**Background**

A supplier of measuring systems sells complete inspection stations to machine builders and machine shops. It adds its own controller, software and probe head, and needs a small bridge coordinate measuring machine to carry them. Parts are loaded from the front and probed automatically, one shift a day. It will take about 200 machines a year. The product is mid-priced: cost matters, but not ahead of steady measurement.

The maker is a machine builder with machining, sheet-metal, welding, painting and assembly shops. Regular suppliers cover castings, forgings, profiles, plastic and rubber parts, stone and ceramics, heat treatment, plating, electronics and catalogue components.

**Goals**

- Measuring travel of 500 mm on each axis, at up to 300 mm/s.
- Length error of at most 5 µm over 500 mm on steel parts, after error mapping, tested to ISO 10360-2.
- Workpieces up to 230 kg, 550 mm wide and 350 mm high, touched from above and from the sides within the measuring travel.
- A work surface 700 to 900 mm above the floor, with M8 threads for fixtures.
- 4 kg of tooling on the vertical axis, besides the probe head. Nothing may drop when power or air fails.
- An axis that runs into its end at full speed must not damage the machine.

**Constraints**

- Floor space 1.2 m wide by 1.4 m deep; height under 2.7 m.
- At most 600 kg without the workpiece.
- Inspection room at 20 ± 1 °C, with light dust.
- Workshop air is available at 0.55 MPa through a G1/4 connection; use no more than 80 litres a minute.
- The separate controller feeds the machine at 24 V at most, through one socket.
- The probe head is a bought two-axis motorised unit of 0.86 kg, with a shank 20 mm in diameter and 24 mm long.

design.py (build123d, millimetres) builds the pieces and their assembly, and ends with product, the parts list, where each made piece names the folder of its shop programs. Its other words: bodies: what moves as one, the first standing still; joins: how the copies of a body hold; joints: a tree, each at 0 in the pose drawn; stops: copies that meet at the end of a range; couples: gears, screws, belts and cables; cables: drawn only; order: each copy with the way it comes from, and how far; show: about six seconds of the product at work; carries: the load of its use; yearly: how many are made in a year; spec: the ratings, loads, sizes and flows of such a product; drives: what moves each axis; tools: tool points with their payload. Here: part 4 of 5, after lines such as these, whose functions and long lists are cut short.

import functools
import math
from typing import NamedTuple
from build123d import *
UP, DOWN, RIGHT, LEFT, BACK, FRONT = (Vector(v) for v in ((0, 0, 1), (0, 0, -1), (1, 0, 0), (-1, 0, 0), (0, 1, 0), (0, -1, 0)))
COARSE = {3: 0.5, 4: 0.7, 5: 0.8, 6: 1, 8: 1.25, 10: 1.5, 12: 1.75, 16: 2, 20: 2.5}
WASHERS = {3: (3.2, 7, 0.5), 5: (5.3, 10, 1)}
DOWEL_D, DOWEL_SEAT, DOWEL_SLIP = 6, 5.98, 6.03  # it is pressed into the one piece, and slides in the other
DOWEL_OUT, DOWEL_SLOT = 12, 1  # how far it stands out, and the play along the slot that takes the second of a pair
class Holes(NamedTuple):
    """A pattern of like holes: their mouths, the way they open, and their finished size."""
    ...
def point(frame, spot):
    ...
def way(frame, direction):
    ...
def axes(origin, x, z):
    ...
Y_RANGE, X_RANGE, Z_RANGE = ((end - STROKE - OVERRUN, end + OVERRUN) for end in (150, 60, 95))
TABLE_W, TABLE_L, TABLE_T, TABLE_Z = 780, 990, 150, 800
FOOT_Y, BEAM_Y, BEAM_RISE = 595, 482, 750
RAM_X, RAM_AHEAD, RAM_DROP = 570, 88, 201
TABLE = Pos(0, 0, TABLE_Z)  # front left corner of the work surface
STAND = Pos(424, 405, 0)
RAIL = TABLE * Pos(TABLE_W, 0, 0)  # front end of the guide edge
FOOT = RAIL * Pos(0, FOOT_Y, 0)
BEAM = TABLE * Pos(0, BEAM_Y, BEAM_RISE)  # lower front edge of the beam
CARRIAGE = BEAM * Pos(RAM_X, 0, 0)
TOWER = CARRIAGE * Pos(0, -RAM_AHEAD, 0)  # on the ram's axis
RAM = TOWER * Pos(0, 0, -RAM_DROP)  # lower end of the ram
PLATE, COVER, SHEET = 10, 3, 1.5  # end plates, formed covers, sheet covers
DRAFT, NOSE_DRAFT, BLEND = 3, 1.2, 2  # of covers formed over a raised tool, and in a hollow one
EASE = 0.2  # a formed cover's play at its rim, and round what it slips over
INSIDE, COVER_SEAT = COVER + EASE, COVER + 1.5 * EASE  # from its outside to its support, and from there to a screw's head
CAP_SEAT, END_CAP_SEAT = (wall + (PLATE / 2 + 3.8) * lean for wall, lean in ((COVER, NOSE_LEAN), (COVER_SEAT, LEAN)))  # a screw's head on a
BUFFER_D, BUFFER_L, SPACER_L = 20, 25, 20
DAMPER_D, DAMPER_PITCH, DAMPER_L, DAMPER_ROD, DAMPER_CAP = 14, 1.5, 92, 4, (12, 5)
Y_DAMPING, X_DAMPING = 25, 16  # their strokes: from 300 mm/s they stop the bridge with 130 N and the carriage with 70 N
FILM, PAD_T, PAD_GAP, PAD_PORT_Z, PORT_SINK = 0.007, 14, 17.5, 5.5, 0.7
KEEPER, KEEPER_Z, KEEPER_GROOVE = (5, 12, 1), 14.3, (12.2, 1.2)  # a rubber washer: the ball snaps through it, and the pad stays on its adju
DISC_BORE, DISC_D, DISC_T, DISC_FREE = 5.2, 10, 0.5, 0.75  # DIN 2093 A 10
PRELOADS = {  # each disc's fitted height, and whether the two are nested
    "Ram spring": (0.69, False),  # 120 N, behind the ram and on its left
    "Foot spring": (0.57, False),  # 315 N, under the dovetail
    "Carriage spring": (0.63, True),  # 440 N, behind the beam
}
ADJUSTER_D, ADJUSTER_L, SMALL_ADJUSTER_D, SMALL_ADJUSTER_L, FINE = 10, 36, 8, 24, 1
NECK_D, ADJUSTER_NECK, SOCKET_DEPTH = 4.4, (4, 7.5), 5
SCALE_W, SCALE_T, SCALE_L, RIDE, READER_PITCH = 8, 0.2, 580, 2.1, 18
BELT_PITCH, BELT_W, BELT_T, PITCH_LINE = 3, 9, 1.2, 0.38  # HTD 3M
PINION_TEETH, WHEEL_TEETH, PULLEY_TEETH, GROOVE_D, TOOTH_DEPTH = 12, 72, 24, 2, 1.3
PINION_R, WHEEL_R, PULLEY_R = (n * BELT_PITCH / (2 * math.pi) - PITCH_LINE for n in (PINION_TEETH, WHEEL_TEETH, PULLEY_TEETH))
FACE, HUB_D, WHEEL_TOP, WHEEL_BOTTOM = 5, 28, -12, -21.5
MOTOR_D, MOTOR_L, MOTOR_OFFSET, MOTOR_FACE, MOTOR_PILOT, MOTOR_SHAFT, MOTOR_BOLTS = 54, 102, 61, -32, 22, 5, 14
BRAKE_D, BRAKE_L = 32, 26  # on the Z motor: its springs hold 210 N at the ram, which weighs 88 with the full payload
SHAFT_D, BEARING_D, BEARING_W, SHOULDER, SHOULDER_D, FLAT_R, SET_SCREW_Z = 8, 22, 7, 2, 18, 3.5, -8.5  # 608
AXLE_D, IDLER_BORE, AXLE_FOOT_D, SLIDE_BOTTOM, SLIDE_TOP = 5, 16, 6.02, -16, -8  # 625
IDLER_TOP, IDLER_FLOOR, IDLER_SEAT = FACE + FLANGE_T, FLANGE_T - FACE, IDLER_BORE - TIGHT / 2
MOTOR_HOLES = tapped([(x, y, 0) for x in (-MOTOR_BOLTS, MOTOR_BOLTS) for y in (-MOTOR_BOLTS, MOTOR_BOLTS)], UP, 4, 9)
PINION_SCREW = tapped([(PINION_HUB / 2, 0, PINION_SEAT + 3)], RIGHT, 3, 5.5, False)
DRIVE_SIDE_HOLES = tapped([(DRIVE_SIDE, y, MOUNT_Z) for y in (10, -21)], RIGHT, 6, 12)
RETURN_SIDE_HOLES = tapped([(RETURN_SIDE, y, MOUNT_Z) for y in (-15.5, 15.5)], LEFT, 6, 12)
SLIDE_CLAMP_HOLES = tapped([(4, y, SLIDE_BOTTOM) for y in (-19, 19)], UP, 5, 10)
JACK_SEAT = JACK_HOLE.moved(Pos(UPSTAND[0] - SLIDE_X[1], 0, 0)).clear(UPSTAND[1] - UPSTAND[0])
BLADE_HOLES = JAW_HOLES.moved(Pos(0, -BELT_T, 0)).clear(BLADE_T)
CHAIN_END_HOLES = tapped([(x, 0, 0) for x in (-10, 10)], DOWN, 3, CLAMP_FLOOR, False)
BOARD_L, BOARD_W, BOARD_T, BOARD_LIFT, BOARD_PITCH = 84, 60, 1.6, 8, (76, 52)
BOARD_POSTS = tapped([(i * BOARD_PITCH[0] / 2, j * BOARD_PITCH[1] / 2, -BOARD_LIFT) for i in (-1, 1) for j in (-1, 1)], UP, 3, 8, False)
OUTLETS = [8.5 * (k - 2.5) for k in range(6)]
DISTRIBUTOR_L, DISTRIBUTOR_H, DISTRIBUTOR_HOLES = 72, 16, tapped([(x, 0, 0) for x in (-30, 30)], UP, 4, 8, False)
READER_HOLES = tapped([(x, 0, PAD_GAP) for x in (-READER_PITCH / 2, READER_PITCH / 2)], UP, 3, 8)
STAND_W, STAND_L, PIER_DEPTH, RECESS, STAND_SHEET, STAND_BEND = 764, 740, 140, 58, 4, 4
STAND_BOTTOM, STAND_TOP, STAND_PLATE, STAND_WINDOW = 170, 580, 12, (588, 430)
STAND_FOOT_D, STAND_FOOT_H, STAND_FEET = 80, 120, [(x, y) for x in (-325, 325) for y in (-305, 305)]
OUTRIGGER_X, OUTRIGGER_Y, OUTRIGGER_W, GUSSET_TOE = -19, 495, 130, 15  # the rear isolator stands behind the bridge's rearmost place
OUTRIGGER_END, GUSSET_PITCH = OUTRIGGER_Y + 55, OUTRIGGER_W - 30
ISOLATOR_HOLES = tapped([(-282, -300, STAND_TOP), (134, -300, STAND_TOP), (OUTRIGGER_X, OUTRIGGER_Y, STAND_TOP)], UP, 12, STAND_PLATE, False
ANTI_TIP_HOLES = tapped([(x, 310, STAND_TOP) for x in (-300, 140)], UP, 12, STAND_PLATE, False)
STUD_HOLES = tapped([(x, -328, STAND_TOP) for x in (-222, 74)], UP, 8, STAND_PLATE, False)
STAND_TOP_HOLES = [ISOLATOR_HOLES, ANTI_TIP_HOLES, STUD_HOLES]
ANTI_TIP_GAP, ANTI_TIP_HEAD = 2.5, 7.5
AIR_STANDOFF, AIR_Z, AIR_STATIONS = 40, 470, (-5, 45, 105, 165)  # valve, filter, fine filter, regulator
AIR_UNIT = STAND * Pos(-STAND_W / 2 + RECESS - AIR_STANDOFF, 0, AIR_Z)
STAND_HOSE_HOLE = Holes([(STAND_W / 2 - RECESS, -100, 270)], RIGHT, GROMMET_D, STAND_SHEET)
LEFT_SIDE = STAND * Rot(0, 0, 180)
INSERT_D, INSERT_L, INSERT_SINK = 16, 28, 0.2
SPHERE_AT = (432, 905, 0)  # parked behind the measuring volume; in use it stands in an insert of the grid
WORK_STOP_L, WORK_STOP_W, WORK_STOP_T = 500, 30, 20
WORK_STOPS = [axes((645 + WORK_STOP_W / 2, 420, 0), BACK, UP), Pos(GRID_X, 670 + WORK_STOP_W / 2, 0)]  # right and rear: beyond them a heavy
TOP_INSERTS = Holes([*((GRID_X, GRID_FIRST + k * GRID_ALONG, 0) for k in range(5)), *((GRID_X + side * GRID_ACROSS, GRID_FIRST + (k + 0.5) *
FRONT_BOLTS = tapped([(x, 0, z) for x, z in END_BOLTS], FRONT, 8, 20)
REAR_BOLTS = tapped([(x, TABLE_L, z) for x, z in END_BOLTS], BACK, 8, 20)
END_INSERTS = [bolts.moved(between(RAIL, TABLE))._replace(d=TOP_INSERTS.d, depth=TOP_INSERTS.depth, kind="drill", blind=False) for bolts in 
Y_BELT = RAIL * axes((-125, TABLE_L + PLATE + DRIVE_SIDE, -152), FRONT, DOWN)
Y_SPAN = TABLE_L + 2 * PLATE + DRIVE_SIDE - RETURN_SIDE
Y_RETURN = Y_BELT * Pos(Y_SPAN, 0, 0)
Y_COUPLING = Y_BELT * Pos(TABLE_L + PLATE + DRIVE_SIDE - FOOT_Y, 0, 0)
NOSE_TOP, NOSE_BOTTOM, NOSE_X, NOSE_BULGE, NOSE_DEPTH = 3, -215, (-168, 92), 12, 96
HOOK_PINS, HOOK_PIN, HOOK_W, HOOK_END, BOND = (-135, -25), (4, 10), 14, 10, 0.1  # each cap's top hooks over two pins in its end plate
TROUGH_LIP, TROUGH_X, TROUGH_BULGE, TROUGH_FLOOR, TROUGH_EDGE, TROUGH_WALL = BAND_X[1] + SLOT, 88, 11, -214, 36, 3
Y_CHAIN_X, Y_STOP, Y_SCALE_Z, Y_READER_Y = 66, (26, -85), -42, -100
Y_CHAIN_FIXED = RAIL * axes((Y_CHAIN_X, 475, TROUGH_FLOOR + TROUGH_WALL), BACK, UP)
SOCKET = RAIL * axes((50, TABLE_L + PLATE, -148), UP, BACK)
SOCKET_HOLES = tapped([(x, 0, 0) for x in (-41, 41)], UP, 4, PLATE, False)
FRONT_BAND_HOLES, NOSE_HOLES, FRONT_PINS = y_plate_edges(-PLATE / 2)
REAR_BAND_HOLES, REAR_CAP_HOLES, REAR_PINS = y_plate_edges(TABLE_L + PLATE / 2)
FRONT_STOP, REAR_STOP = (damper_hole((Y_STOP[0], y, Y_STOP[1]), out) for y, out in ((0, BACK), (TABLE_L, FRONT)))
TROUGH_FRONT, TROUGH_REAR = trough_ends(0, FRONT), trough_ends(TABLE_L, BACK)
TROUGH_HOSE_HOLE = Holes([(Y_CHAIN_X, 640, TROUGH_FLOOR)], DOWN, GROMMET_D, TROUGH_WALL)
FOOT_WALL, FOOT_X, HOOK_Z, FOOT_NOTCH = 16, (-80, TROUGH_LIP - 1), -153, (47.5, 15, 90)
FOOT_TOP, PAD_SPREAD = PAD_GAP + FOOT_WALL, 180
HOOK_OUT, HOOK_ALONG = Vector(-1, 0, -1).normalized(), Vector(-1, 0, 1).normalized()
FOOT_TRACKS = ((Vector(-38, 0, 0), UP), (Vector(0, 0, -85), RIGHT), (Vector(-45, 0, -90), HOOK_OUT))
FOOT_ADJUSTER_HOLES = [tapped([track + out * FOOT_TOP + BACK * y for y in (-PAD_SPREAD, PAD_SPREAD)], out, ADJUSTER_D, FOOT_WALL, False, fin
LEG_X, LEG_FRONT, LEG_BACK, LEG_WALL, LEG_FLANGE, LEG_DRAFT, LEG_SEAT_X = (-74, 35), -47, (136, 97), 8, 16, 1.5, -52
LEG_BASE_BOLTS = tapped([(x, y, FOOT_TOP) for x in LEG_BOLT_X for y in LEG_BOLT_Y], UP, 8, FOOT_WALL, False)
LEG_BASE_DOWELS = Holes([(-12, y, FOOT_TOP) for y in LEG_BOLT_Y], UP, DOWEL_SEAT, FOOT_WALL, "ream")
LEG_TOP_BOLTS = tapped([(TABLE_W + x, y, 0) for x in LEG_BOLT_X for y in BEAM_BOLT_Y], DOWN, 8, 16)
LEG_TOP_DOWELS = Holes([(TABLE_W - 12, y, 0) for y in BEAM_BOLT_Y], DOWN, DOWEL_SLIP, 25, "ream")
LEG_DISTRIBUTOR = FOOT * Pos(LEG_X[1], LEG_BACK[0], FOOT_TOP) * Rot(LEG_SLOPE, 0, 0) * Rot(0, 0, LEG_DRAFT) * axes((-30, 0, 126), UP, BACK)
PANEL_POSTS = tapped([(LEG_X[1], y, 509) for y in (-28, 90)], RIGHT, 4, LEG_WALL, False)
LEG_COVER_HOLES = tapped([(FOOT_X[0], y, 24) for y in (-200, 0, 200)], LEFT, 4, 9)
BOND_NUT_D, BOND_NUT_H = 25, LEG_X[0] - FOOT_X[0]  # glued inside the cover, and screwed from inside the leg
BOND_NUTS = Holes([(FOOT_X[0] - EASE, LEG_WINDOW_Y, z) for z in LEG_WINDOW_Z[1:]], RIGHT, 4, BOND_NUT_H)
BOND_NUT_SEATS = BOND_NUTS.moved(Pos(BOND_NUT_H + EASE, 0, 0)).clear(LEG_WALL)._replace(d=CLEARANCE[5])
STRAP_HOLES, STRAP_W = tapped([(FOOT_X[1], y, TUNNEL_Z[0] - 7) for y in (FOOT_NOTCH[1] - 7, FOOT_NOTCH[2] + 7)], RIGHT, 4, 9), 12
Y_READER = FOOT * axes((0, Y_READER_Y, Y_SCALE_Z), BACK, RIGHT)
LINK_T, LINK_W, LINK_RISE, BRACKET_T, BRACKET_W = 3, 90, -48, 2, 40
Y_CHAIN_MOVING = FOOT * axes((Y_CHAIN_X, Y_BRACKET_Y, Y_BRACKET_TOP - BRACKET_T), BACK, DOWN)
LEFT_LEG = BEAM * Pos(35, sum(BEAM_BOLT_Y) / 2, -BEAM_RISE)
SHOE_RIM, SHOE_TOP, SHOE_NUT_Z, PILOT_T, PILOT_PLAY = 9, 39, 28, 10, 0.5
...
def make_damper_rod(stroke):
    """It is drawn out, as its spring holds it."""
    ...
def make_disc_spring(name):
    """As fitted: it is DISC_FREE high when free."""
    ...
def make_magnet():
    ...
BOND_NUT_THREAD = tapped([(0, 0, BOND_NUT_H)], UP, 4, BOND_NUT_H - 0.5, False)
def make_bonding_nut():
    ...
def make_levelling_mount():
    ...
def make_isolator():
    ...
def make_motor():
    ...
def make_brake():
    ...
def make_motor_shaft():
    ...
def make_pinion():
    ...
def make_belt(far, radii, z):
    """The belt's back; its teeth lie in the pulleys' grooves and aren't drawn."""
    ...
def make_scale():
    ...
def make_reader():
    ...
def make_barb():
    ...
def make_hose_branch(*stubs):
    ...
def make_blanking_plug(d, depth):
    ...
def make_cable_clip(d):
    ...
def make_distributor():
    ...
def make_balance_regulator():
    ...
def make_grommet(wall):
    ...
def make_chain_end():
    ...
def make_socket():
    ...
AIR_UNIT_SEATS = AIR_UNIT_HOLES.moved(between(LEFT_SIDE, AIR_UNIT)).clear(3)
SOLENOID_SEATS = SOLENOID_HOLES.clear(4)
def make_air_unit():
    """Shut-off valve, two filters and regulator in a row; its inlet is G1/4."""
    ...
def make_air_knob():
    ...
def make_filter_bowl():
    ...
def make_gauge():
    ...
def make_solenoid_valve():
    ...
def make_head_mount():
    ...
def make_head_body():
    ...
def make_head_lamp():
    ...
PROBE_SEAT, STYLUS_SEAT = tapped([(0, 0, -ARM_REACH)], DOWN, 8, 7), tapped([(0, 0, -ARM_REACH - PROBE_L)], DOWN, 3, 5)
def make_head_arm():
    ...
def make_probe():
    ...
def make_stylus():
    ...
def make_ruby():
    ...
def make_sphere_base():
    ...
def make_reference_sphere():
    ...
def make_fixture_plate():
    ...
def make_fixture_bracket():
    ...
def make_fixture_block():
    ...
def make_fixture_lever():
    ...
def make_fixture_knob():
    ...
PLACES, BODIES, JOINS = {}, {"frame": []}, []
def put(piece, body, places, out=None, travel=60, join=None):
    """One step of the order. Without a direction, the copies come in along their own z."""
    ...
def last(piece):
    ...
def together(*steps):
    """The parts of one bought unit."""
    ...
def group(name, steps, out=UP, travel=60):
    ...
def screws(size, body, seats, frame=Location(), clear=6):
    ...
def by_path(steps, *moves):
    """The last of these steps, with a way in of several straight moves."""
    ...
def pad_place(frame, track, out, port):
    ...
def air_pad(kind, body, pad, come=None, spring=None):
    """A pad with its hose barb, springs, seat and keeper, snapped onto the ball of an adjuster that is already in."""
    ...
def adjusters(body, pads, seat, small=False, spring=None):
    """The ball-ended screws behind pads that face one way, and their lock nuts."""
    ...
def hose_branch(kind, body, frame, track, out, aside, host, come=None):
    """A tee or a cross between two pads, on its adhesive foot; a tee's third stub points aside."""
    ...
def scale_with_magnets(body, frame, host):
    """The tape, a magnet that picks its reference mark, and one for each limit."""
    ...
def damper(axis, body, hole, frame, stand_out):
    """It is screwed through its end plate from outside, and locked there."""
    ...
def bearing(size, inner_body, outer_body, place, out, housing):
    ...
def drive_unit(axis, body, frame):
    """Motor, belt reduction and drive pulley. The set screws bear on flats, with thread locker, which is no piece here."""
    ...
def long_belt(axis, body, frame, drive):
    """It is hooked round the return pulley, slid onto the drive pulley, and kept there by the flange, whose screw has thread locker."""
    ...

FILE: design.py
def return_unit(axis, body, frame):
    """The return pulley on its tightener."""
    idler, out = f"{axis} idler", way(frame, UP)
    steps = [put("Return base", body, frame), put("Return slide", body, frame), put("Return axle", body, frame, out, 30, (last("Return slide"), "press")),
             screws("M4x16", body, JACK_SEAT, frame), put("Washer M5", body, SLIDE_CLAMP_HOLES.seats(SLIDE_TOP - SLIDE_BOTTOM, frame), travel=20),
             screws("M5x16", body, SLIDE_CLAMP_HOLES.clear(SLIDE_TOP - SLIDE_BOTTOM + WASHERS[5][2]), frame)]
    pulley = [put("Return flange", idler, frame), put("Return pulley", idler, frame, out, 20, (last("Return flange"), "stake")),
              *(bearing(625, body, idler, frame * Pos(0, 0, IDLER_FLOOR + z), out, last("Return pulley")) for z in (0, FACE))]
    return [*steps, *group(f"{axis} return pulley", pulley, out, 30), put("E-clip", body, frame * Pos(0, 0, IDLER_TOP), -way(frame, RIGHT), 12)]


def belt_clamp(body, frame):
    out = way(frame, UP)
    return [put("Belt coupling", body, frame, way(frame, FRONT), 8), put("Belt jaw", body, frame, out, 30), screws("M3x10", body, BLADE_HOLES, frame)]


def chain_end(body, frame, thick):
    return [put("Chain end", body, frame, travel=10), screws("M3x6" if thick < 3 else "M3x8", body, CHAIN_END_HOLES.clear(thick), frame)]


def board(body, frame):
    posts = BOARD_POSTS.moved(Pos(0, 0, BOARD_LIFT))
    return [put("Board spacer", body, BOARD_POSTS.seats(0, frame), travel=15), put("Junction board", body, frame, travel=40), screws("M3x6", body, posts.clear(BOARD_T), frame)]


def distributor(piece, body, frame):
    return [put(piece, body, frame, travel=40), screws("M4x25", body, DISTRIBUTOR_HOLES.clear(DISTRIBUTOR_H), frame)]


def blanking_plugs(d, body, mouths, frame):
    """For the ports of the last distributor that take no hose."""
    return put(f"Blanking plug {d}", body, mouths.seats(0, frame), travel=20, join=(last("Air distributor"), "press"))


def cable_clip(d, body, frame):
    return [put(f"Cable clip {d}", body, frame, travel=10), screws("M3x6", body, CLIP_HOLE.clear(2 * CLIP_WALL), frame)]


def clinch_nuts(body, holes, frame, sheet):
    return put("Clinch nut", body, holes.facing(4, 0).moved(Pos(-holes.out * holes.depth)).seats(0, frame), travel=8, join=(sheet, "press"))


def stand_steps():
    valve, filters, regulator = AIR_STATIONS[0], AIR_STATIONS[1:3], AIR_STATIONS[3]
    return [
        put("Stand bottom", "frame", STAND),
        put("Stand foot", "frame", [STAND * Pos(x, y, STAND_BOTTOM - STAND_FOOT_H) for x, y in STAND_FEET], DOWN, 30, ("Stand bottom-1", "weld")),
        put("Stand pier", "frame", [STAND, LEFT_SIDE], UP, 60, ("Stand bottom-1", "weld")),
        put("Stand side", "frame", [STAND, LEFT_SIDE], UP, 400, ("Stand bottom-1", "Stand pier-1", "Stand pier-2", "weld")),
        put("Stand top", "frame", STAND, UP, 60, ("Stand pier-1", "Stand pier-2", "Stand side-1", "Stand side-2", "weld")),
        put("Stand gusset", "frame", [STAND * Pos(x, 0, 0) for x in span(GUSSET_PITCH, OUTRIGGER_X)], BACK, 200, ("Stand top-1", "Stand pier-2", "Stand bottom-1", "weld")),
        *(step for k, (x, y) in enumerate(STAND_FEET) for step in group(f"levelling mount {k + 1}", [
            put("Levelling mount", "frame", STAND * Pos(x, y, 0)), put("Lock nut M20", "frame", STAND * Pos(x, y, STAND_BOTTOM - STAND_FOOT_H - 10))], DOWN, 40)),
        put("Isolator", "frame", ISOLATOR_HOLES.seats(0, STAND)),
        put("Lock nut M12", "frame", ANTI_TIP_HOLES.seats(0, STAND)),
        put("Anti-tip bolt", "frame", ANTI_TIP_HOLES.seats(TABLE_Z - TABLE_T - STAND_TOP - ANTI_TIP_GAP - ANTI_TIP_HEAD, STAND), travel=90),
        put("Transport stud", "frame", STUD_HOLES.seats(18, STAND)),
        together(put("Air unit", "frame", AIR_UNIT, LEFT), put("Air knob", "frame", AIR_UNIT * Pos(0, valve, 18)), put("Regulator knob", "frame", AIR_UNIT * Pos(0, regulator, 40)),
                 put("Filter bowl", "frame", [AIR_UNIT * Pos(0, y, -32) for y in filters]), put("Gauge", "frame", AIR_UNIT * axes((-32, regulator, 0), BACK, LEFT))),
        screws("M4x8", "frame", AIR_UNIT_SEATS, AIR_UNIT),
        *(put("Stand grommet", "frame", STAND_HOSE_HOLE.seats(0, side), travel=20, join=(f"Stand side-{k}", "snap")) for k, side in ((1, STAND), (2, LEFT_SIDE))),
        put("Solenoid valve", "frame", LEFT_SIDE, LEFT), screws("M4x8", "frame", SOLENOID_SEATS, LEFT_SIDE),
    ]


def table_steps():
    glued = ("Granite table-1", "glue")
    return group("table", [
        put("Granite table", "frame", TABLE, join=("Isolator-1", "Isolator-2", "Isolator-3", "rests")),
        *(put("Table insert", "frame", holes.seats(-INSERT_SINK, TABLE), travel=35, join=glued) for holes in (TOP_INSERTS, *END_INSERTS)),
        put("Work stop", "frame", [TABLE * stop for stop in WORK_STOPS], join=glued),
        *scale_with_magnets("frame", RAIL * axes((0, FOOT_Y + Y_READER_Y + sum(Y_RANGE) / 2, Y_SCALE_Z), BACK, RIGHT), glued[0]),
    ], UP, 100)

FOOT_PADS = [[pad_place(FOOT, track + BACK * side * PAD_SPREAD, out, FRONT * side) for side in (-1, 1)] for track, out in FOOT_TRACKS]
LEG_PAD = LEFT_LEG * Pos(0, 0, FILM)


def bridge_steps():
    b, steps = "bridge", [put("Foot", "bridge", FOOT)]
    for (track, out), pads, kind, aside, spring in zip(FOOT_TRACKS, FOOT_PADS, ("tee", "cross", "tee"), (RIGHT, UP, -HOOK_ALONG), (None, None, "Foot spring")):
        steps += [hose_branch(kind, b, FOOT, track, out, aside, "Foot-1", BACK * 240), *adjusters(b, pads, FOOT_TOP, spring=spring)]
        for side, pad in zip((-1, 1), pads):
            steps += air_pad("Foot pad", b, pad, BACK * side * 90, spring)
    steps += [
        put("Reader", b, Y_READER, LEFT, 20), screws("M3x20", b, READER_HOLES.clear(FOOT_WALL), Y_READER),
        put("Y chain bracket", b, FOOT, RIGHT), screws("M5x10", b, Y_BRACKET_SEATS[0], FOOT), *chain_end(b, Y_CHAIN_MOVING, BRACKET_T),
        put("Cable strap", b, FOOT, RIGHT), screws(8, b, STRAP_HOLES.clear(SHEET), FOOT),
        put("Dowel", b, LEG_BASE_DOWELS.seats(-DOWEL_OUT, FOOT), join=("Foot-1", "press")),
        put("Right leg", b, FOOT), screws("M8x30", b, LEG_BASE_BOLTS.clear(LEG_FLANGE), FOOT), *distributor("Air distributor", b, LEG_DISTRIBUTOR),
        blanking_plugs(4, b, Holes([(OUTLETS[k], 0, DISTRIBUTOR_H + 4) for k in (2, 3)], UP, 4, 0), LEG_DISTRIBUTOR),
        put("Dowel", b, LEG_TOP_DOWELS.seats(-DOWEL_OUT, BEAM), UP, 30, ("Right leg-1", "press")),
        put("Beam", b, BEAM), screws("M8x30", b, LEG_TOP_BOLTS.clear(LEG_FLANGE), BEAM),
        put("Tie rod", b, TIE_HOLES.seats(TIE_L - 14, LEFT_LEG), DOWN, 30), put("Leg pilot", b, LEFT_LEG, DOWN, TIE_L), put("Nut M6", b, TIE_HOLES.seats(PILOT_T, LEFT_LEG), travel=TIE_L),
        put("Left leg", b, LEFT_LEG, DOWN, 760),
        *group("leg shoe", [put("Leg shoe", b, LEFT_LEG), *adjusters(b, [LEG_PAD], SHOE_TOP)], DOWN, 60),
        put("Nut M6", b, SHOE_TIES.seats(0, LEFT_LEG), travel=30), *air_pad("Leg pad", b, LEG_PAD),
        *group("leg cover", [put("Leg cover", b, FOOT), put("Bonding nut", b, BOND_NUTS.seats(0, FOOT), travel=150, join=("Leg cover-1", "glue"))], LEFT, 145),
        screws(10, b, LEG_COVER_HOLES.clear(INSIDE), FOOT), screws("M4x12", b, BOND_NUT_SEATS, FOOT, 110),
        put("Scale bar", b, BEAM, DOWN), screws("M4x12", b, SCALE_BAR_SEATS, BEAM),
        *scale_with_magnets(b, BEAM * axes((RAM_X + sum(X_RANGE) / 2, X_SCALE_Y, -SCALE_BAR_T), RIGHT, DOWN), "Scale bar-1"),
    ]
    return group("bridge", steps, FRONT, 900)


def y_drive_steps():
    f = "frame"

    def hook_pins(holes, plate):
        return put("Hook pin", f, holes.seats(COVER + 2 * EASE - HOOK_PIN[1], RAIL), travel=15, join=(plate, "press"))

    return [
        *group("rear end", [*drive_unit("Y", f, Y_BELT), put("Rear plate", f, RAIL, FRONT), screws("M6x20", f, DRIVE_SIDE_HOLES.clear(PLATE), Y_BELT), *damper("Y", f, REAR_STOP, RAIL, 0),
                            hook_pins(REAR_PINS, "Rear plate-1"), put("Harness socket", f, SOCKET), screws("M4x12", f, SOCKET_HOLES.clear(4), SOCKET)], BACK, 60),
        screws("M8x25", f, REAR_BOLTS.clear(PLATE), RAIL),
        *group("front end", [*return_unit("Y", f, Y_RETURN), put("Front plate", f, RAIL, BACK), screws("M6x20", f, RETURN_SIDE_HOLES.clear(PLATE), Y_RETURN), *damper("Y", f, FRONT_STOP, RAIL, 0),
                             hook_pins(FRONT_PINS, "Front plate-1")], FRONT, 60),
        screws("M8x25", f, FRONT_BOLTS.clear(PLATE), RAIL),
        *long_belt("Y", f, Y_BELT, Y_BELT), *belt_clamp("bridge", Y_COUPLING),
        put("Y link", "bridge", FOOT, DOWN, 30), screws("M5x12", "bridge", LINK_SEATS[0], FOOT), screws("M4x10", "bridge", LINK_SEATS[1], FOOT),
        *group("side cover", [put("Y side cover", f, RAIL), put("Cover grommet", f, TROUGH_HOSE_HOLE.seats(0, RAIL), travel=20, join=("Y side cover-1", "snap")), *chain_end(f, Y_CHAIN_FIXED, TROUGH_WALL)], RIGHT, 80),
        screws("M5x20", f, TROUGH_FRONT.clear(PLATE), RAIL), screws("M5x20", f, TROUGH_REAR.clear(PLATE), RAIL),
        put("Dust band", f, RAIL, FRONT, 1020), *(screws(12, f, seats, RAIL) for seats in BAND_SEATS),
    ]


def x_drive_steps():
    b = "bridge"
    return [
        *group("right end", [*drive_unit("X", b, X_BELT), put("Right plate", b, BEAM, LEFT), screws("M6x20", b, DRIVE_SIDE_HOLES.clear(PLATE), X_BELT), *damper("X", b, RIGHT_STOP, BEAM, X_DAMPER_OUT),
                             *distributor("Balance regulator", b, REGULATOR)], RIGHT, 120),
        screws("M6x20", b, BEAM_RIGHT_END.clear(PLATE), BEAM),
        *group("left end", [*return_unit("X", b, X_RETURN), put("Left plate", b, BEAM, RIGHT), screws("M6x20", b, RETURN_SIDE_HOLES.clear(PLATE), X_RETURN), *damper("X", b, LEFT_STOP, BEAM, X_DAMPER_OUT)], LEFT, 120),
        screws("M6x20", b, BEAM_LEFT_END.clear(PLATE), BEAM),
        *long_belt("X", b, X_BELT, X_BELT), *belt_clamp("carriage", X_COUPLING),
        put("Spacer", b, COVER_POSTS.seats(0, BEAM), travel=30), put("Belt cover", b, BEAM, ACROSS), screws(8, b, BELT_COVER_HOLES[0], BEAM),
        put("Belt lip", b, BEAM, RIGHT, 860), screws("M3x20", b, LIP_SEATS, BEAM),
        *group("tray", [put("Cable tray", b, BEAM), clinch_nuts(b, HOOD_HOLES, BEAM, "Cable tray-1"), *chain_end(b, X_CHAIN_FIXED, SHEET)], BACK, 120),
        *by_path([screws(8, b, TRAY_SEATS[0], BEAM)], DOWN * 30, LEFT * 60, DOWN * 70, BACK * 500),
    ]


FRONT_PADS = [pad_place(CARRIAGE, track, ACROSS, port) for track, port in zip(FRONT_TRACKS, (RIGHT, LEFT, RIGHT))]
REAR_PAD = pad_place(CARRIAGE, REAR_TRACK, REAR_OUT, REAR_WAY - REAR_TRACK)  # of the foot's size, since it holds the overhanging tower back
UNDER_PADS = [pad_place(CARRIAGE, track, DOWN, port) for track, port in zip(UNDER_TRACKS, (RIGHT, LEFT))]
RAM_PADS = [[pad_place(TOWER, track + out * RAM_W / 2 + UP * z, out, port) for z, port in zip(PAD_LEVELS, (UP, DOWN))] for track, out in RAM_TRACKS]
CROSS_Z = sum(PAD_LEVELS) / 2


def carriage_steps():
    c = "carriage"
    saddle = [put("Carriage", c, CARRIAGE), *adjusters(c, FRONT_PADS, NUT_SEAT), *(step for pad in FRONT_PADS for step in air_pad("Beam pad", c, pad)),
              put("X chain bracket", c, CARRIAGE, BACK), screws("M5x12", c, X_BRACKET_SEATS[0], CARRIAGE), *chain_end(c, X_CHAIN_MOVING, BRACKET_T)]
    preload = [*air_pad("Foot pad", c, REAR_PAD, spring="Carriage spring")[:1], {"put": ["@" + last("Foot pad")], "from": tuple(RIGHT), "travel": ARM_W}, *adjusters(c, [REAR_PAD], REAR_SEAT, spring="Carriage spring")]
    gib = [put("Gib", c, CARRIAGE), *adjusters(c, UNDER_PADS, GIB_T - SADDLE_BOTTOM), *(step for pad in UNDER_PADS for step in air_pad("Beam pad", c, pad)),
           hose_branch("tee", c, CARRIAGE, Vector(SADDLE_MID, UNDER_TRACKS[0].Y, SADDLE_BOTTOM + PAD_GAP), DOWN, FRONT, "Gib-1"), put("Reader", c, X_READER, UP, 30), screws("M3x12", c, GIB_HOLES[-1], CARRIAGE)]
    steps = [*by_path(group("saddle", saddle), ACROSS * 24, UP * 220), *preload, screws("M4x20", c, X_COUPLING_HOLES, CARRIAGE), *group("gib", gib, DOWN, 60), screws("M6x20", c, GIB_HOLES[0], CARRIAGE, 60),
             put("Dowel", c, GUIDE_DOWELS.seats(-15, CARRIAGE), travel=30, join=("Carriage-1", "press"))]
    guide = [put("Ram guide", c, TOWER)]
    for track, out in RAM_TRACKS:  # the line round the ram ends at its front right track
        guide += [hose_branch("tee" if track.X > 0 else "cross", c, TOWER, track + out * RAM_W / 2 + UP * CROSS_Z, out, out.cross(UP), "Ram guide-1", UP * 160)]
    guide += [put("Reader", c, Z_READER, UP, 120), screws("M3x16", c, READER_HOLES.clear(GUIDE_WALL), Z_READER)]
    for (_, out), pads in zip(RAM_TRACKS, RAM_PADS):
        spring = "Ram spring" if out in (BACK, LEFT) else None
        guide += [*adjusters(c, pads, GUIDE_W / 2 - RAM_W / 2, True, spring), *air_pad("Ram pad", c, pads[0], DOWN * 70, spring), *air_pad("Ram pad", c, pads[1], UP * 70, spring)]
    guide += [*distributor("Air distributor", c, GUIDE_DISTRIBUTOR), blanking_plugs(6, c, Holes([(-DISTRIBUTOR_L / 2 - 4, 0, DISTRIBUTOR_H / 2)], LEFT, 6, 0), GUIDE_DISTRIBUTOR)]
    return [*steps, *group("ram guide", guide, FRONT, 60), screws("M8x25", c, GUIDE_BOLTS.clear(GUIDE_WALL), CARRIAGE)]


def ram_steps():
    r, c, washer = "ram", "carriage", WASHERS[3][2]
    balance = [put("Ram cap", r, RAM), put("Hose barb", r, CAP_PORT.seats(0, RAM), travel=12), put("Buffer", r, CAP_STOPS.seats(0, RAM), travel=20),
               *cable_clip(HEAD_LEAD_D, r, RAM * CAP_CLIP), put("Wire bush", r, RAM * Pos(BUSH_SEAT.spots[0]), DOWN, 30, ("Ram cap-1", "press")),
               put("Balance cylinder", r, RAM * Pos(0, 0, RAM_L + CYLINDER_SEAT - CYLINDER_L), DOWN, 30, ("Ram cap-1", "glue")),
               *group("piston", [put("Balance wire", c, TOWER * Pos(0, 0, WIRE_Z[0])), put("Nut M3", c, TOWER * Pos(0, 0, PISTON_Z + PISTON_L), DOWN, 20),
                                 put("Balance piston", c, TOWER * Pos(0, 0, PISTON_Z), DOWN, 20)], DOWN, 720)]
    ram = [put("Ram", r, RAM), *scale_with_magnets(r, TOWER * axes((RAM_W / 2, Z_SCALE_Y, Z_READER_Z - sum(Z_RANGE) / 2), UP, RIGHT), "Ram-1"),
           *group("balance", balance, UP, CYLINDER_L + 15), screws("M4x20", r, RAM_CAP_HOLES[0], RAM)]
    frame = [put("Tower frame", c, TOWER), clinch_nuts(c, BACK_HOLES, TOWER, "Tower frame-1"), *group("Z drive", drive_unit("Z", c, Z_DRIVE), FRONT, 140 + BRAKE_L), screws("M6x12", c, Z_DRIVE_SEATS, TOWER),
             *group("Z return", return_unit("Z", c, Z_RETURN), FRONT, 60), screws("M6x12", c, Z_RETURN_SEATS, TOWER), *long_belt("Z", c, Z_BELT, Z_DRIVE), *belt_clamp(r, Z_COUPLING), *board(c, TOWER_BOARD)]
    return [
        *group("ram", ram, UP, 420), *by_path(group("tower frame", frame), UP * 60, BACK * 200), *(screws("M5x12", c, holes.clear(FRAME_T), TOWER) for holes in FRAME_BOLTS), screws("M4x16", r, RAM_CAP_HOLES[-1], RAM),
        put("Nut M3", c, WIRE_SEAT.seats(-TOP_T - washer - 2.4, TOWER), travel=30), put("Washer M3", c, WIRE_SEAT.seats(-TOP_T - washer, TOWER), travel=30),
        *group("tower top", [put("Tower top", c, TOWER), put("Buffer", c, TOP_STOPS.seats(0, TOWER), travel=20)], UP, 100), *(screws("M5x12", c, holes.clear(FRAME_T), TOWER) for holes in TOP_BOLTS),
        put("Washer M3", c, WIRE_SEAT.seats(0, TOWER), travel=20), put("Nut M3", c, WIRE_SEAT.seats(washer, TOWER), travel=20),
        put("Loop bracket", c, TOWER, RIGHT), screws("M3x6", c, LOOP_HOLES.clear(FRAME_T), TOWER), *(step for d, clip in zip((HEAD_LEAD_D, HOSE_D), LOOP_CLIPS) for step in cable_clip(d, c, TOWER * clip)),
        put("Ram flange", r, RAM, DOWN), screws("M4x12", r, RAM_FLANGE_HOLES[0], RAM),
        together(put("Head mount", r, HEAD, DOWN), put("Head body", "head", HEAD), put("Head arm", "probe", HEAD), put("Head lamp", "head", [HEAD * axes((x, -HEAD_D / 2, 50), RIGHT, FRONT) for x in (-6, 6)])),
        put("Cone point screw", r, DRAW_SCREW.seats(DRAW_POINT + DRAW_TIP + 16 - SHANK_BOSS / 2, RAM), travel=30), put("Set screw M5x16", r, SHANK_SCREW.seats(SHANK_D / 2 - 1 + 16 - RAM_W / 2, RAM), travel=30),
        put("Probe", "probe", HEAD, DOWN, 20), together(put("Stylus", "probe", HEAD, DOWN, 20), put("Ruby ball", "probe", HEAD * Pos(0, 0, TIP), join=("Stylus-1", "glue"))),
    ]


def hung_cap(piece, frame, pins, out):
    """It is hung on its pins with the lower edge swung out, and then swung in."""
    middle = point(RAIL, sum(map(Vector, pins.spots), Vector()) / 2)
    roof = Pos(middle.X, middle.Y, TABLE_Z + NOSE_TOP) * axes(out * PLATE / 2, out.cross(DOWN), UP) * Rot(NOSE_DRAFT, 0, 0)
    steps = [put(piece, "frame", frame)]
    steps += [put("Cap hook", "frame", roof * Pos(0, PLATE / 2, -COVER - BOND), -out, 30, (last(piece), "glue"))]
    built = by_path(group(piece.lower(), steps), UP * 4, out * 110)
    built[-1]["turn"] = {"at": tuple(middle + UP * 2), "axis": tuple(out.cross(UP)), "angle": 5}
    return built


def cover_steps():
    b, c, f = "bridge", "carriage", "frame"
    back = [put("Tower back", c, TOWER), *(clinch_nuts(c, holes, TOWER, "Tower back-1") for holes in TOWER_HOLES), put("Cover cleat", c, CLEATS, BACK, 30), *(screws(8, c, seats, TOWER) for seats in CLEAT_SEATS)]
    return [
        *by_path(group("tower back", back), BACK * 20, UP * 40, BACK * 120), screws(8, c, BACK_HOLES.clear(SHEET), TOWER),
        *by_path([put("Motor cover", c, TOWER)], BACK * 6, UP * 160), *(screws(10, c, seats, TOWER) for seats in HUMP_HOLES),
        put("Tower cover", c, TOWER, FRONT, 330), *(screws(length, c, seats, TOWER) for length, seats in zip((8, 8, 10, 10), TOWER_COVER_HOLES)),
        put("Beam hood", b, BEAM, BACK, 120), screws(6, b, HOOD_HOLES.clear(SHEET), BEAM),
        put("Left cap", b, BEAM, LEFT, 80), screws(10, b, LEFT_CAP_HOLES.clear(END_CAP_SEAT), BEAM), put("Right cap", b, BEAM, RIGHT, 110), screws(10, b, RIGHT_CAP_HOLES.clear(END_CAP_SEAT), BEAM),
        put("Spacer", b, PANEL_POSTS.seats(0, FOOT), travel=30), put("Leg panel", b, FOOT, RIGHT), *(screws(8, b, seats, FOOT) for seats in PANEL_SEATS),
        put("Leg hatch", b, LEFT_LEG, RIGHT), screws(6, b, HATCH_HOLES.clear(SHEET), LEFT_LEG),
        *hung_cap("Nose", RAIL, FRONT_PINS, FRONT), screws(10, f, NOSE_HOLES.clear(CAP_SEAT), RAIL), *hung_cap("Rear cap", REAR_CAP, REAR_PINS, BACK), screws(10, f, REAR_CAP_SEATS, REAR_CAP),
        together(put("Sphere base", f, TABLE * Pos(SPHERE_AT)), put("Reference sphere", f, TABLE * Pos(SPHERE_AT))),
        together(put("Fixture plate", f, FIXTURE, join=("Granite table-1", "rests")), put("Fixture bracket", f, FIXTURE), put("Fixture block", f, FIXTURE),
                 put("Fixture lever", f, FIXTURE * Pos(78, 205, 52) * Rot(0, 78, 0) * Pos(0, 0, 0.9)), put("Fixture knob", f, [FIXTURE * axes((-16, y, 40), BACK, LEFT) for y in (175, 215)])),
    ]


FIXTURE = TABLE * Pos(332, 170, 0)  # the work on the table
TIE_L = 745
ORDER = [*stand_steps(), *table_steps(), *bridge_steps(), *y_drive_steps(), *x_drive_steps(), *carriage_steps(), *ram_steps(), *cover_steps()]


def copies(piece, shape):
    return [place * shape for place in PLACES[piece]]


if __name__ == "__main__":
    assembly = Compound(children=[
        *copies("Stand bottom", make_stand_bottom()),  # Stand bottom
        *copies("Stand foot", make_stand_foot()),  # Stand foot
        *copies("Stand pier", make_stand_pier()),  # Stand pier
        *copies("Stand side", make_stand_side()),  # Stand side
        *copies("Stand top", make_stand_top()),  # Stand top
        *copies("Stand gusset", make_stand_gusset()),  # Stand gusset
        *copies("Levelling mount", make_levelling_mount()),  # Levelling mount
        *copies("Isolator", make_isolator()),  # Isolator
        *copies("Anti-tip bolt", make_hex_bolt()),  # Anti-tip bolt
        *copies("Transport stud", make_set_screw(8, 30)),  # Transport stud
        *copies("Air unit", make_air_unit()),  # Air unit
        *copies("Air knob", make_air_knob()),  # Air knob
        *copies("Regulator knob", make_pin(26, 26)),  # Regulator knob
        *copies("Filter bowl", make_filter_bowl()),  # Filter bowl
        *copies("Gauge", make_gauge()),  # Gauge
        *copies("Stand grommet", make_grommet(STAND_SHEET)),  # Stand grommet
        *copies("Solenoid valve", make_solenoid_valve()),  # Solenoid valve
        *copies("Granite table", make_granite_table()),  # Granite table
        *copies("Table insert", make_table_insert()),  # Table insert
        *copies("Work stop", make_work_stop()),  # Work stop
        *copies("Scale", make_scale()),  # Scale
        *copies("Reference magnet", make_magnet()),  # Reference magnet
        *copies("Limit magnet", make_magnet()),  # Limit magnet
        *copies("Foot", make_foot()),  # Foot
        *copies("Hose tee", make_hose_branch(RIGHT, LEFT, BACK)),  # Hose tee
        *copies("Adjuster", make_adjuster()),  # Adjuster
        *copies("Foot pad", make_foot_pad()),  # Foot pad
        *copies("Hose barb", make_barb()),  # Hose barb
        *copies("Pad seat", make_pad_seat()),  # Pad seat
        *copies("Pad keeper", make_ring(*KEEPER)),  # Pad keeper
        *copies("Foot spring", make_disc_spring("Foot spring")),  # Foot spring
        *copies("Carriage spring", make_disc_spring("Carriage spring")),  # Carriage spring
        *copies("Ram spring", make_disc_spring("Ram spring")),  # Ram spring
        *copies("Hose cross", make_hose_branch(RIGHT, LEFT, BACK, FRONT)),  # Hose cross
        *copies("Reader", make_reader()),  # Reader
        *copies("Y chain bracket", make_y_chain_bracket()),  # Y chain bracket
        *copies("Chain end", make_chain_end()),  # Chain end
        *copies("Cable strap", make_cable_strap()),  # Cable strap
        *copies("Dowel", make_pin(DOWEL_D, 24)),  # Dowel
        *copies("Right leg", make_right_leg()),  # Right leg
        *copies("Beam", make_beam()),  # Beam
        *copies("Tie rod", make_pin(6, TIE_L, DOWN)),  # Tie rod
        *copies("Leg pilot", make_leg_pilot()),  # Leg pilot
        *copies("Left leg", make_left_leg()),  # Left leg
        *copies("Leg shoe", make_leg_shoe()),  # Leg shoe
        *copies("Leg pad", make_leg_pad()),  # Leg pad
        *copies("Leg cover", make_leg_cover()),  # Leg cover
        *copies("Bonding nut", make_bonding_nut()),  # Bonding nut
        *copies("Scale bar", make_scale_bar()),  # Scale bar
        *copies("Board spacer", make_spacer(3, 5.5, BOARD_LIFT)),  # Board spacer
        *copies("Junction board", make_junction_board()),  # Junction board
        *copies("Air distributor", make_distributor()),  # Air distributor
        *copies("Blanking plug 4", make_blanking_plug(4, 10)),  # Blanking plug 4
        *copies("Drive housing", make_drive_housing()),  # Drive housing
        *copies("Bearing 608 outer ring", make_ring(13, BEARING_D, BEARING_W)),  # Bearing 608 outer ring
        *copies("Bearing 608 inner ring", make_ring(SHAFT_D, 12.5, BEARING_W)),  # Bearing 608 inner ring
        *copies("Bearing spacer", make_bearing_spacer()),  # Bearing spacer
        *copies("Shaft sleeve", make_shaft_sleeve()),  # Shaft sleeve
        *copies("Bearing retainer", make_bearing_retainer()),  # Bearing retainer
        *copies("Drive shaft", make_drive_shaft()),  # Drive shaft
        *copies("Motor", make_motor()),  # Motor
        *copies("Motor shaft", make_motor_shaft()),  # Motor shaft
        *copies("Brake motor", make_motor()),  # Brake motor
        *copies("Brake motor shaft", make_motor_shaft()),  # Brake motor shaft
        *copies("Brake", make_brake()),  # Brake
        *copies("Motor pinion", make_pinion()),  # Motor pinion
        *copies("Drive wheel", make_drive_wheel()),  # Drive wheel
        *copies("Reduction belt", make_belt(MOTOR_OFFSET, (WHEEL_R, PINION_R), (WHEEL_TOP + WHEEL_BOTTOM) / 2)),  # Reduction belt
        *copies("Rear plate", make_rear_plate()),  # Rear plate
        *copies("Buffer", make_buffer()),  # Buffer
        *copies("Y damper", make_damper()),  # Y damper
        *copies("Y damper rod", make_damper_rod(Y_DAMPING)),  # Y damper rod
        *copies("X damper", make_damper()),  # X damper
        *copies("X damper rod", make_damper_rod(X_DAMPING)),  # X damper rod
        *copies("Hook pin", make_pin(*HOOK_PIN)),  # Hook pin
        *copies("Harness socket", make_socket()),  # Harness socket
        *copies("Return base", make_return_base()),  # Return base
        *copies("Return slide", make_return_slide()),  # Return slide
        *copies("Return axle", make_return_axle()),  # Return axle
        *copies("Return flange", make_return_flange()),  # Return flange
        *copies("Return pulley", make_return_pulley()),  # Return pulley
        *copies("Bearing 625 outer ring", make_ring(9, IDLER_BORE, FACE)),  # Bearing 625 outer ring

        *copies("Bearing 625 inner ring", make_ring(AXLE_D, 8.5, FACE)),  # Bearing 625 inner ring
        *copies("E-clip", make_e_clip()),  # E-clip
        *copies("Front plate", make_front_plate()),  # Front plate
        *copies("Y belt", make_belt(Y_SPAN, (PULLEY_R, PULLEY_R), 0)),  # Y belt
        *copies("Belt flange", make_belt_flange()),  # Belt flange
        *copies("Belt coupling", make_belt_coupling()),  # Belt coupling
        *copies("Belt jaw", make_belt_jaw()),  # Belt jaw
        *copies("Y link", make_y_link()),  # Y link
        *copies("Y side cover", make_y_side_cover()),  # Y side cover
        *copies("Cover grommet", make_grommet(TROUGH_WALL)),  # Cover grommet
        *copies("Dust band", make_dust_band()),  # Dust band
        *copies("Right plate", make_right_plate()),  # Right plate
        *copies("Balance regulator", make_balance_regulator()),  # Balance regulator
        *copies("Left plate", make_left_plate()),  # Left plate
        *copies("X belt", make_belt(X_SPAN, (PULLEY_R, PULLEY_R), 0)),  # X belt
        *copies("Spacer", make_spacer(4, 7, SPACER_L)),  # Spacer
        *copies("Belt cover", make_belt_cover()),  # Belt cover
        *copies("Belt lip", make_belt_lip()),  # Belt lip
        *copies("Cable tray", make_cable_tray()),  # Cable tray
        *copies("Clinch nut", make_clinch_nut()),  # Clinch nut
        *copies("Carriage", make_carriage()),  # Carriage
        *copies("Beam pad", make_beam_pad()),  # Beam pad
        *copies("X chain bracket", make_x_chain_bracket()),  # X chain bracket
        *copies("Gib", make_gib()),  # Gib
        *copies("Ram guide", make_ram_guide()),  # Ram guide
        *copies("Small adjuster", make_small_adjuster()),  # Small adjuster
        *copies("Ram pad", make_ram_pad()),  # Ram pad
        *copies("Blanking plug 6", make_blanking_plug(6, 6)),  # Blanking plug 6
        *copies("Ram cap", make_ram_cap()),  # Ram cap
        *copies("Cable clip 5", make_cable_clip(HEAD_LEAD_D)),  # Cable clip 5
        *copies("Wire bush", make_wire_bush()),  # Wire bush
        *copies("Balance cylinder", make_balance_cylinder()),  # Balance cylinder
        *copies("Balance wire", make_balance_wire()),  # Balance wire
        *copies("Balance piston", make_balance_piston()),  # Balance piston
        *copies("Ram", make_ram()),  # Ram
        *copies("Tower frame", make_tower_frame()),  # Tower frame
        *copies("Z belt", make_belt(Z_SPAN, (PULLEY_R, PULLEY_R), 0)),  # Z belt
        *copies("Tower top", make_tower_top()),  # Tower top
        *copies("Loop bracket", make_loop_bracket()),  # Loop bracket
        *copies("Cable clip 4", make_cable_clip(HOSE_D)),  # Cable clip 4
        *copies("Ram flange", make_ram_flange()),  # Ram flange
        *copies("Head mount", make_head_mount()),  # Head mount
        *copies("Head body", make_head_body()),  # Head body
        *copies("Head arm", make_head_arm()),  # Head arm
        *copies("Head lamp", make_head_lamp()),  # Head lamp
        *copies("Cone point screw", make_cone_point_screw(5, 16)),  # Cone point screw
        *copies("Probe", make_probe()),  # Probe
        *copies("Stylus", make_stylus()),  # Stylus
        *copies("Ruby ball", make_ruby()),  # Ruby ball
        *copies("Tower back", make_tower_back()),  # Tower back
        *copies("Cover cleat", make_cover_cleat()),  # Cover cleat
        *copies("Motor cover", make_motor_cover()),  # Motor cover
        *copies("Tower cover", make_tower_cover()),  # Tower cover
        *copies("Beam hood", make_beam_hood()),  # Beam hood
        *copies("Left cap", make_left_cap()),  # Left cap
        *copies("Right cap", make_right_cap()),  # Right cap
        *copies("Leg panel", make_leg_panel()),  # Leg panel
        *copies("Leg hatch", make_leg_hatch()),  # Leg hatch
        *copies("Nose", make_nose()),  # Nose
        *copies("Rear cap", make_rear_cap()),  # Rear cap
        *copies("Cap hook", make_cap_hook()),  # Cap hook
        *copies("Sphere base", make_sphere_base()),  # Sphere base
        *copies("Reference sphere", make_reference_sphere()),  # Reference sphere
        *copies("Fixture plate", make_fixture_plate()),  # Fixture plate
        *copies("Fixture bracket", make_fixture_bracket()),  # Fixture bracket
        *copies("Fixture block", make_fixture_block()),  # Fixture block
        *copies("Fixture lever", make_fixture_lever()),  # Fixture lever
        *copies("Fixture knob", make_fixture_knob()),  # Fixture knob
        *copies("Button screw M4x6", make_button_screw(6)),  # Button screw M4x6
        *copies("Button screw M4x8", make_button_screw(8)),  # Button screw M4x8
        *copies("Button screw M4x10", make_button_screw(10)),  # Button screw M4x10
        *copies("Button screw M4x12", make_button_screw(12)),  # Button screw M4x12
        *copies("Button screw M4x16", make_button_screw(16)),  # Button screw M4x16
        *copies("Lock nut M8x1", make_nut(8, 13, 4)),  # Lock nut M8x1
        *copies("Lock nut M10x1", make_nut(10, 16, 5)),  # Lock nut M10x1
        *copies("Lock nut M12", make_nut(12, 18, 6)),  # Lock nut M12
        *copies("Lock nut M14x1.5", make_nut(DAMPER_D, 21, 7)),  # Lock nut M14x1.5
        *copies("Lock nut M20", make_nut(20, 30, 10)),  # Lock nut M20
        *copies("Nut M3", make_nut(3, 5.5, 2.4)),  # Nut M3
        *copies("Nut M6", make_nut(6, 10, 5.2)),  # Nut M6
        *copies("Screw M3x6", make_cap_screw(3, 6)),  # Screw M3x6
        *copies("Screw M3x8", make_cap_screw(3, 8)),  # Screw M3x8
        *copies("Screw M3x10", make_cap_screw(3, 10)),  # Screw M3x10
        *copies("Screw M3x12", make_cap_screw(3, 12)),  # Screw M3x12
        *copies("Screw M3x16", make_cap_screw(3, 16)),  # Screw M3x16
        *copies("Screw M3x20", make_cap_screw(3, 20)),  # Screw M3x20
        *copies("Screw M4x8", make_cap_screw(4, 8)),  # Screw M4x8
        *copies("Screw M4x10", make_cap_screw(4, 10)),  # Screw M4x10
        *copies("Screw M4x12", make_cap_screw(4, 12)),  # Screw M4x12
        *copies("Screw M4x16", make_cap_screw(4, 16)),  # Screw M4x16
        *copies("Screw M4x20", make_cap_screw(4, 20)),  # Screw M4x20
        *copies("Screw M4x25", make_cap_screw(4, 25)),  # Screw M4x25
        *copies("Screw M5x10", make_cap_screw(5, 10)),  # Screw M5x10
        *copies("Screw M5x12", make_cap_screw(5, 12)),  # Screw M5x12
        *copies("Screw M5x16", make_cap_screw(5, 16)),  # Screw M5x16
        *copies("Screw M5x20", make_cap_screw(5, 20)),  # Screw M5x20
        *copies("Screw M6x12", make_cap_screw(6, 12)),  # Screw M6x12
        *copies("Screw M6x20", make_cap_screw(6, 20)),  # Screw M6x20
        *copies("Screw M8x25", make_cap_screw(8, 25)),  # Screw M8x25
        *copies("Screw M8x30", make_cap_screw(8, 30)),  # Screw M8x30
        *copies("Set screw M3x5", make_set_screw(3, 5)),  # Set screw M3x5
        *copies("Set screw M4x10", make_set_screw(4, 10)),  # Set screw M4x10
        *copies("Set screw M5x5", make_set_screw(5, 5)),  # Set screw M5x5
        *copies("Set screw M5x16", make_set_screw(5, 16)),  # Set screw M5x16
        *copies("Washer M3", make_ring(*WASHERS[3])),  # Washer M3
        *copies("Washer M5", make_ring(*WASHERS[5])),  # Washer M5
    ])


# ---------------------------------------------------------------- product
ALU, EXTRUDED, SHEET_ALU, CAST, STEEL = "aluminium 6061-T6", "aluminium 6063-T6", "aluminium 5052-H32", "aluminium A356", "mild steel S235"
PALE, SLATE, STAND_GREY, GREY = "#c9cbd0 paint", "#565d66 paint", "#343a41 paint", "#74777a paint"
PALE_ABS, SLATE_ABS, TRACK, CLEAR_ANODISED = "#c9cbd0 plastic", "#565d66 plastic", "#74777a anodised aluminium", "#c9cbd0 anodised aluminium"


def female(*patterns):
    return [{"male": False, "d": h.d, "pitch": h.pitch, "from": tuple(Vector(spot)), "to": tuple(Vector(spot) - h.out * h.depth)} for h in patterns if h.kind == "tap" for spot in h.spots]


def male(d, z0, z1, pitch=0):
    return [{"male": True, "d": d, "pitch": pitch or COARSE[d], "from": (0, 0, z0), "to": (0, 0, z1)}]


def made(name, material, finish, threads=(), **more):
    return {name: {"folder": name.lower().replace(" ", "_"), "material": material, "finish": finish, **({"threads": threads} if threads else {}), **more}}


def bought(name, what, finish=None, material=None, grams=None, threads=(), **more):
    given = {"finish": finish, "material": material, "grams": grams, "threads": threads}
    return {name: {"bought": what, **{key: value for key, value in given.items() if value}, **more}}


AIR = "air service unit G1/4, 1 MPa: shut-off valve, 5 and 0.3 micron filters, regulator, gauge"
SERVO = "brushed DC servo motor 24 V 60 W, 0.18 N m at 3.7 A, 3000 rpm"
BRAKED_SERVO = SERVO + ", with spring-applied brake 24 V 6 W, 0.4 N m"
Y_DAMPER, X_DAMPER = (f"self-compensating hydraulic shock absorber M{DAMPER_D} x {DAMPER_PITCH}, stroke {stroke}, for {mass} kg at 0.3 m/s" for stroke, mass in ((Y_DAMPING, 80), (X_DAMPING, 25)))
DAMPER_THREAD = male(DAMPER_D, 0, -DAMPER_L, DAMPER_PITCH)
INDEXING_HEAD = "motorised two-axis indexing probe head 12 V 6 W, 0.6 N m, with its actuators"
SPHERE, WORK, STYLUS = "reference sphere 19 mm on pivoting post, M8", "workpiece in its fixture", "stylus M3, 26 long, ruby ball 4"
PIECES = {
    **made("Stand bottom", STEEL, STAND_GREY), **made("Stand top", STEEL, STAND_GREY, female(*STAND_TOP_HOLES)), **made("Stand pier", STEEL, STAND_GREY), **made("Stand side", STEEL, STAND_GREY), **made("Stand foot", STEEL, STAND_GREY),
    **made("Stand gusset", STEEL, STAND_GREY), **made("Table insert", "stainless steel 303", "stainless steel"),
    **made("Front plate", ALU, "aluminium", female(FRONT_STOP)), **made("Rear plate", ALU, "aluminium", female(REAR_STOP)), **made("Y side cover", EXTRUDED, PALE), **made("Dust band", ALU, "#141416 anodised aluminium"),
    **made("Nose", "ABS", SLATE_ABS), **made("Rear cap", "ABS", SLATE_ABS), **made("Cap hook", "ABS", SLATE_ABS),
    **made("Foot pad", ALU, TRACK), **made("Beam pad", ALU, TRACK), **made("Ram pad", ALU, TRACK), **made("Leg pad", ALU, TRACK), **made("Pad seat", "tool steel O1", "blackened steel"),
    **made("Adjuster", "steel C45", "blackened steel", male(ADJUSTER_D, ADJUSTER_NECK[1] + 2, ADJUSTER_L, FINE)),
    **made("Small adjuster", "steel C45", "blackened steel", male(SMALL_ADJUSTER_D, ADJUSTER_NECK[1] + 1, SMALL_ADJUSTER_L, FINE)),
    **made("Drive housing", ALU, "aluminium"), **made("Drive shaft", "steel C45", "steel"), **made("Drive wheel", ALU, "aluminium"), **made("Belt flange", "stainless steel 304", "stainless steel"),
    **made("Bearing spacer", ALU, "aluminium"), **made("Shaft sleeve", ALU, "aluminium"), **made("Bearing retainer", "stainless steel 304", "stainless steel"),
    **made("Return base", ALU, "aluminium"), **made("Return slide", ALU, "aluminium"), **made("Return axle", "steel C45", "steel"),
    **made("Return pulley", ALU, "aluminium", set=True), **made("Return flange", "stainless steel 304", "stainless steel"),
    **made("Belt coupling", EXTRUDED, "aluminium"), **made("Belt jaw", ALU, "aluminium"),
    **made("Foot", ALU, "aluminium", female(*FOOT_ADJUSTER_HOLES)), **made("Right leg", CAST, "aluminium"), **made("Leg cover", "ABS", PALE_ABS), **made("Leg panel", SHEET_ALU, PALE),
    **made("Cable strap", SHEET_ALU, "aluminium"), **made("Leg pilot", ALU, "aluminium"), **made("Leg hatch", SHEET_ALU, PALE),
    **made("Left leg", EXTRUDED, PALE), **made("Leg shoe", ALU, PALE, female(SHOE_ADJUSTER)), **made("Beam", ALU, TRACK, female(BEAM_TIES)),
    **made("Left plate", ALU, "aluminium", female(LEFT_STOP)), **made("Right plate", ALU, "aluminium", female(RIGHT_STOP)), **made("Left cap", "ABS", SLATE_ABS), **made("Right cap", "ABS", SLATE_ABS),
    **made("Belt cover", EXTRUDED, CLEAR_ANODISED), **made("Belt lip", EXTRUDED, CLEAR_ANODISED), **made("Scale bar", ALU, CLEAR_ANODISED), **made("Cable tray", SHEET_ALU, GREY), **made("Beam hood", SHEET_ALU, SLATE),
    **made("Y link", SHEET_ALU, "aluminium"), **made("Y chain bracket", SHEET_ALU, "aluminium"), **made("X chain bracket", SHEET_ALU, "aluminium"),
    **made("Carriage", CAST, "aluminium", female(FRONT_ADJUSTERS, REAR_ADJUSTER)), **made("Gib", ALU, "aluminium", female(GIB_ADJUSTERS)), **made("Ram guide", ALU, "aluminium", female(*GUIDE_ADJUSTERS)),
    **made("Tower frame", SHEET_ALU, "aluminium"), **made("Tower top", ALU, "aluminium"), **made("Loop bracket", SHEET_ALU, "aluminium"), **made("Tower back", SHEET_ALU, PALE), **made("Cover cleat", EXTRUDED, "aluminium"),
    **made("Tower cover", "ABS", PALE_ABS), **made("Motor cover", "ABS", PALE_ABS),
    **made("Ram", ALU, "#b4b3b2 anodised aluminium"), **made("Ram cap", ALU, "aluminium"), **made("Ram flange", ALU, "#17171a anodised aluminium"),
    **made("Balance cylinder", "stainless steel 304", "stainless steel"), **made("Balance piston", "phosphor bronze", "bronze", female(PISTON_HOLE)), **made("Wire bush", "phosphor bronze", "bronze"),
    **made("Balance wire", "stainless steel 304", "stainless steel", male(WIRE_D, 0, WIRE_THREADS[0]) + male(WIRE_D, WIRE_Z[1] - WIRE_Z[0] - WIRE_THREADS[1], WIRE_Z[1] - WIRE_Z[0])),
    **made("Junction board", "FR4", "green"),
    **bought("Granite table", "black granite surface plate 780 x 990 x 150 with lapped guideway and ground ends, DIN 876", "#1d1d1f paint", "granite", 309000),  # cut to this drawing by a stone works, not a stock part
    **bought("Work stop", f"black granite bar {WORK_STOP_L} x {WORK_STOP_W} x {WORK_STOP_T}, ground, with its upper edges chamfered", "#1d1d1f paint", "granite", 900),
    **bought("Levelling mount", "levelling mount 100, M20", "zinc steel", "steel", 1100, male(20, 26, 85)),
    **bought("Isolator", "rubber-metal vibration isolator 96 x 70, M12, 5000 N", "#141414 plastic", "steel", 1100, male(12, 0, -STAND_PLATE)),
    **bought("Anti-tip bolt", "ISO4017 M12x80"), **bought("Transport stud", "ISO4026 M8x30"),
    **bought("Air unit", AIR, "aluminium", "aluminium", 650), **bought("Air knob", AIR, "#b3202a plastic"), **bought("Regulator knob", AIR, "#9a5a58 plastic"), **bought("Filter bowl", AIR, "#c8c8c8 plastic"), **bought("Gauge", AIR, "#202226 plastic"),
    **bought("Solenoid valve", "3/2 solenoid valve 24 V 3 W, G1/4, with pressure switch", "aluminium", "aluminium", 190),
    **bought("Air distributor", "push-in air distributor, two ends for 6 mm hose, six outlets for 4 mm", "#2a5db0 plastic"), **bought("Balance regulator", "precision air regulator 0 to 0.4 MPa, relieving, with pressure switch", "aluminium", "aluminium", 190),
    **bought("Hose barb", "hose barb M5 with gasket, for 4 mm hose", "brass", "brass", threads=male(5, 0, -4)),
    **bought("Hose cross", "hose cross for 4 mm hose, on an adhesive foot", "white plastic"), **bought("Hose tee", "hose tee for 4 mm hose, on an adhesive foot", "white plastic"),
    **bought("Blanking plug 4", "blanking plug for a 4 mm push-in fitting", "white plastic"), **bought("Blanking plug 6", "blanking plug for a 6 mm push-in fitting", "white plastic"),
    **bought("Cable clip 4", "polyamide P-clip 4, for M3", "black plastic"), **bought("Cable clip 5", "polyamide P-clip 5, for M3", "black plastic"),
    **bought("Motor", SERVO, "#1c1c1e paint", "steel", 950, female(MOTOR_HOLES)), **bought("Motor shaft", SERVO, "steel", "steel"),
    **bought("Brake motor", BRAKED_SERVO, "#1c1c1e paint", "steel", 950, female(MOTOR_HOLES)), **bought("Brake motor shaft", BRAKED_SERVO, "steel", "steel"), **bought("Brake", BRAKED_SERVO, "zinc steel", "steel", 130),
    **bought("Motor pinion", "timing pulley HTD 3M, 12 teeth, flanged, bore 5", "steel", "steel", threads=female(PINION_SCREW)),
    **bought("Reduction belt", "timing belt HTD 261-3M-9", "black rubber", "rubber"),
    **{name: piece for axis, far in zip("YXZ", (Y_SPAN, X_SPAN, Z_SPAN)) for name, piece in bought(f"{axis} belt", f"welded endless steel-cord timing belt HTD 3M, 9 wide, {round(2 * far / BELT_PITCH) + PULLEY_TEETH} teeth", "black rubber", "rubber").items()},
    **{f"Bearing {size} {ring} ring": {"bought": f"BEARING {size}"} for size in (608, 625) for ring in ("inner", "outer")},
    **bought("Scale", f"gold-plated steel tape scale with reference marks, 20 micron pitch, {SCALE_L} long, on a backing that lets it expand by itself", "brass", "steel"),
    **bought("Reference magnet", "reference mark selector magnet for a tape scale, self-adhesive", "stainless steel", "steel"), **bought("Limit magnet", "limit magnet for a tape scale, self-adhesive", "stainless steel", "steel"),
    **bought("Reader", "optical linear encoder readhead 5 V 0.6 W, RS-422, with reference and limit sensors", "#26262a paint", "aluminium", 20, female(READER_HOLES)),
    **bought("Buffer", f"rubber buffer {BUFFER_D} x {BUFFER_L}, stud M6 x 8", "black rubber", "rubber", threads=male(6, 0, -8)),
    **bought("Y damper", Y_DAMPER, "blackened steel", "steel", 80, DAMPER_THREAD), **bought("Y damper rod", Y_DAMPER, "chrome", "steel"),
    **bought("X damper", X_DAMPER, "blackened steel", "steel", 80, DAMPER_THREAD), **bought("X damper rod", X_DAMPER, "chrome", "steel"),
    **{name: piece for spring, (height, _) in PRELOADS.items() for name, piece in bought(spring, f"disc spring DIN 2093 A 10, {DISC_FREE} high when free, fitted at {height}", "blackened steel", "spring steel").items()},
    **bought("Pad keeper", "rubber washer 5 x 12 x 1, NBR", "black rubber", "rubber"), **bought("Bonding nut", f"bonding fastener M4, female, base {BOND_NUT_D}", "stainless steel", "steel", threads=female(BOND_NUT_THREAD)),
    **bought("Chain end", "open end link of a polyamide cable chain 18 x 25, with strain relief and M3 inserts", "black plastic", threads=female(CHAIN_END_HOLES)),
    **bought("Stand grommet", "grommet 18 for a 4 mm wall", "black rubber", "rubber"), **bought("Cover grommet", "grommet 18 for a 3 mm wall", "black rubber", "rubber"),
    **bought("Harness socket", "surface-mount modular multipole socket: power inlet 24 V with 12 pins 10 A, and two screened signal modules of 25 pins", "#8d9094 paint", "aluminium", 170),
    **bought("Head mount", INDEXING_HEAD, "#26262c paint", "aluminium", 40), **bought("Head body", INDEXING_HEAD, "#3b3a46 paint", "aluminium", 600),
    **bought("Head arm", INDEXING_HEAD, "#55545f paint", "aluminium", 220, female(PROBE_SEAT)), **bought("Head lamp", INDEXING_HEAD, "#e0303a plastic"),
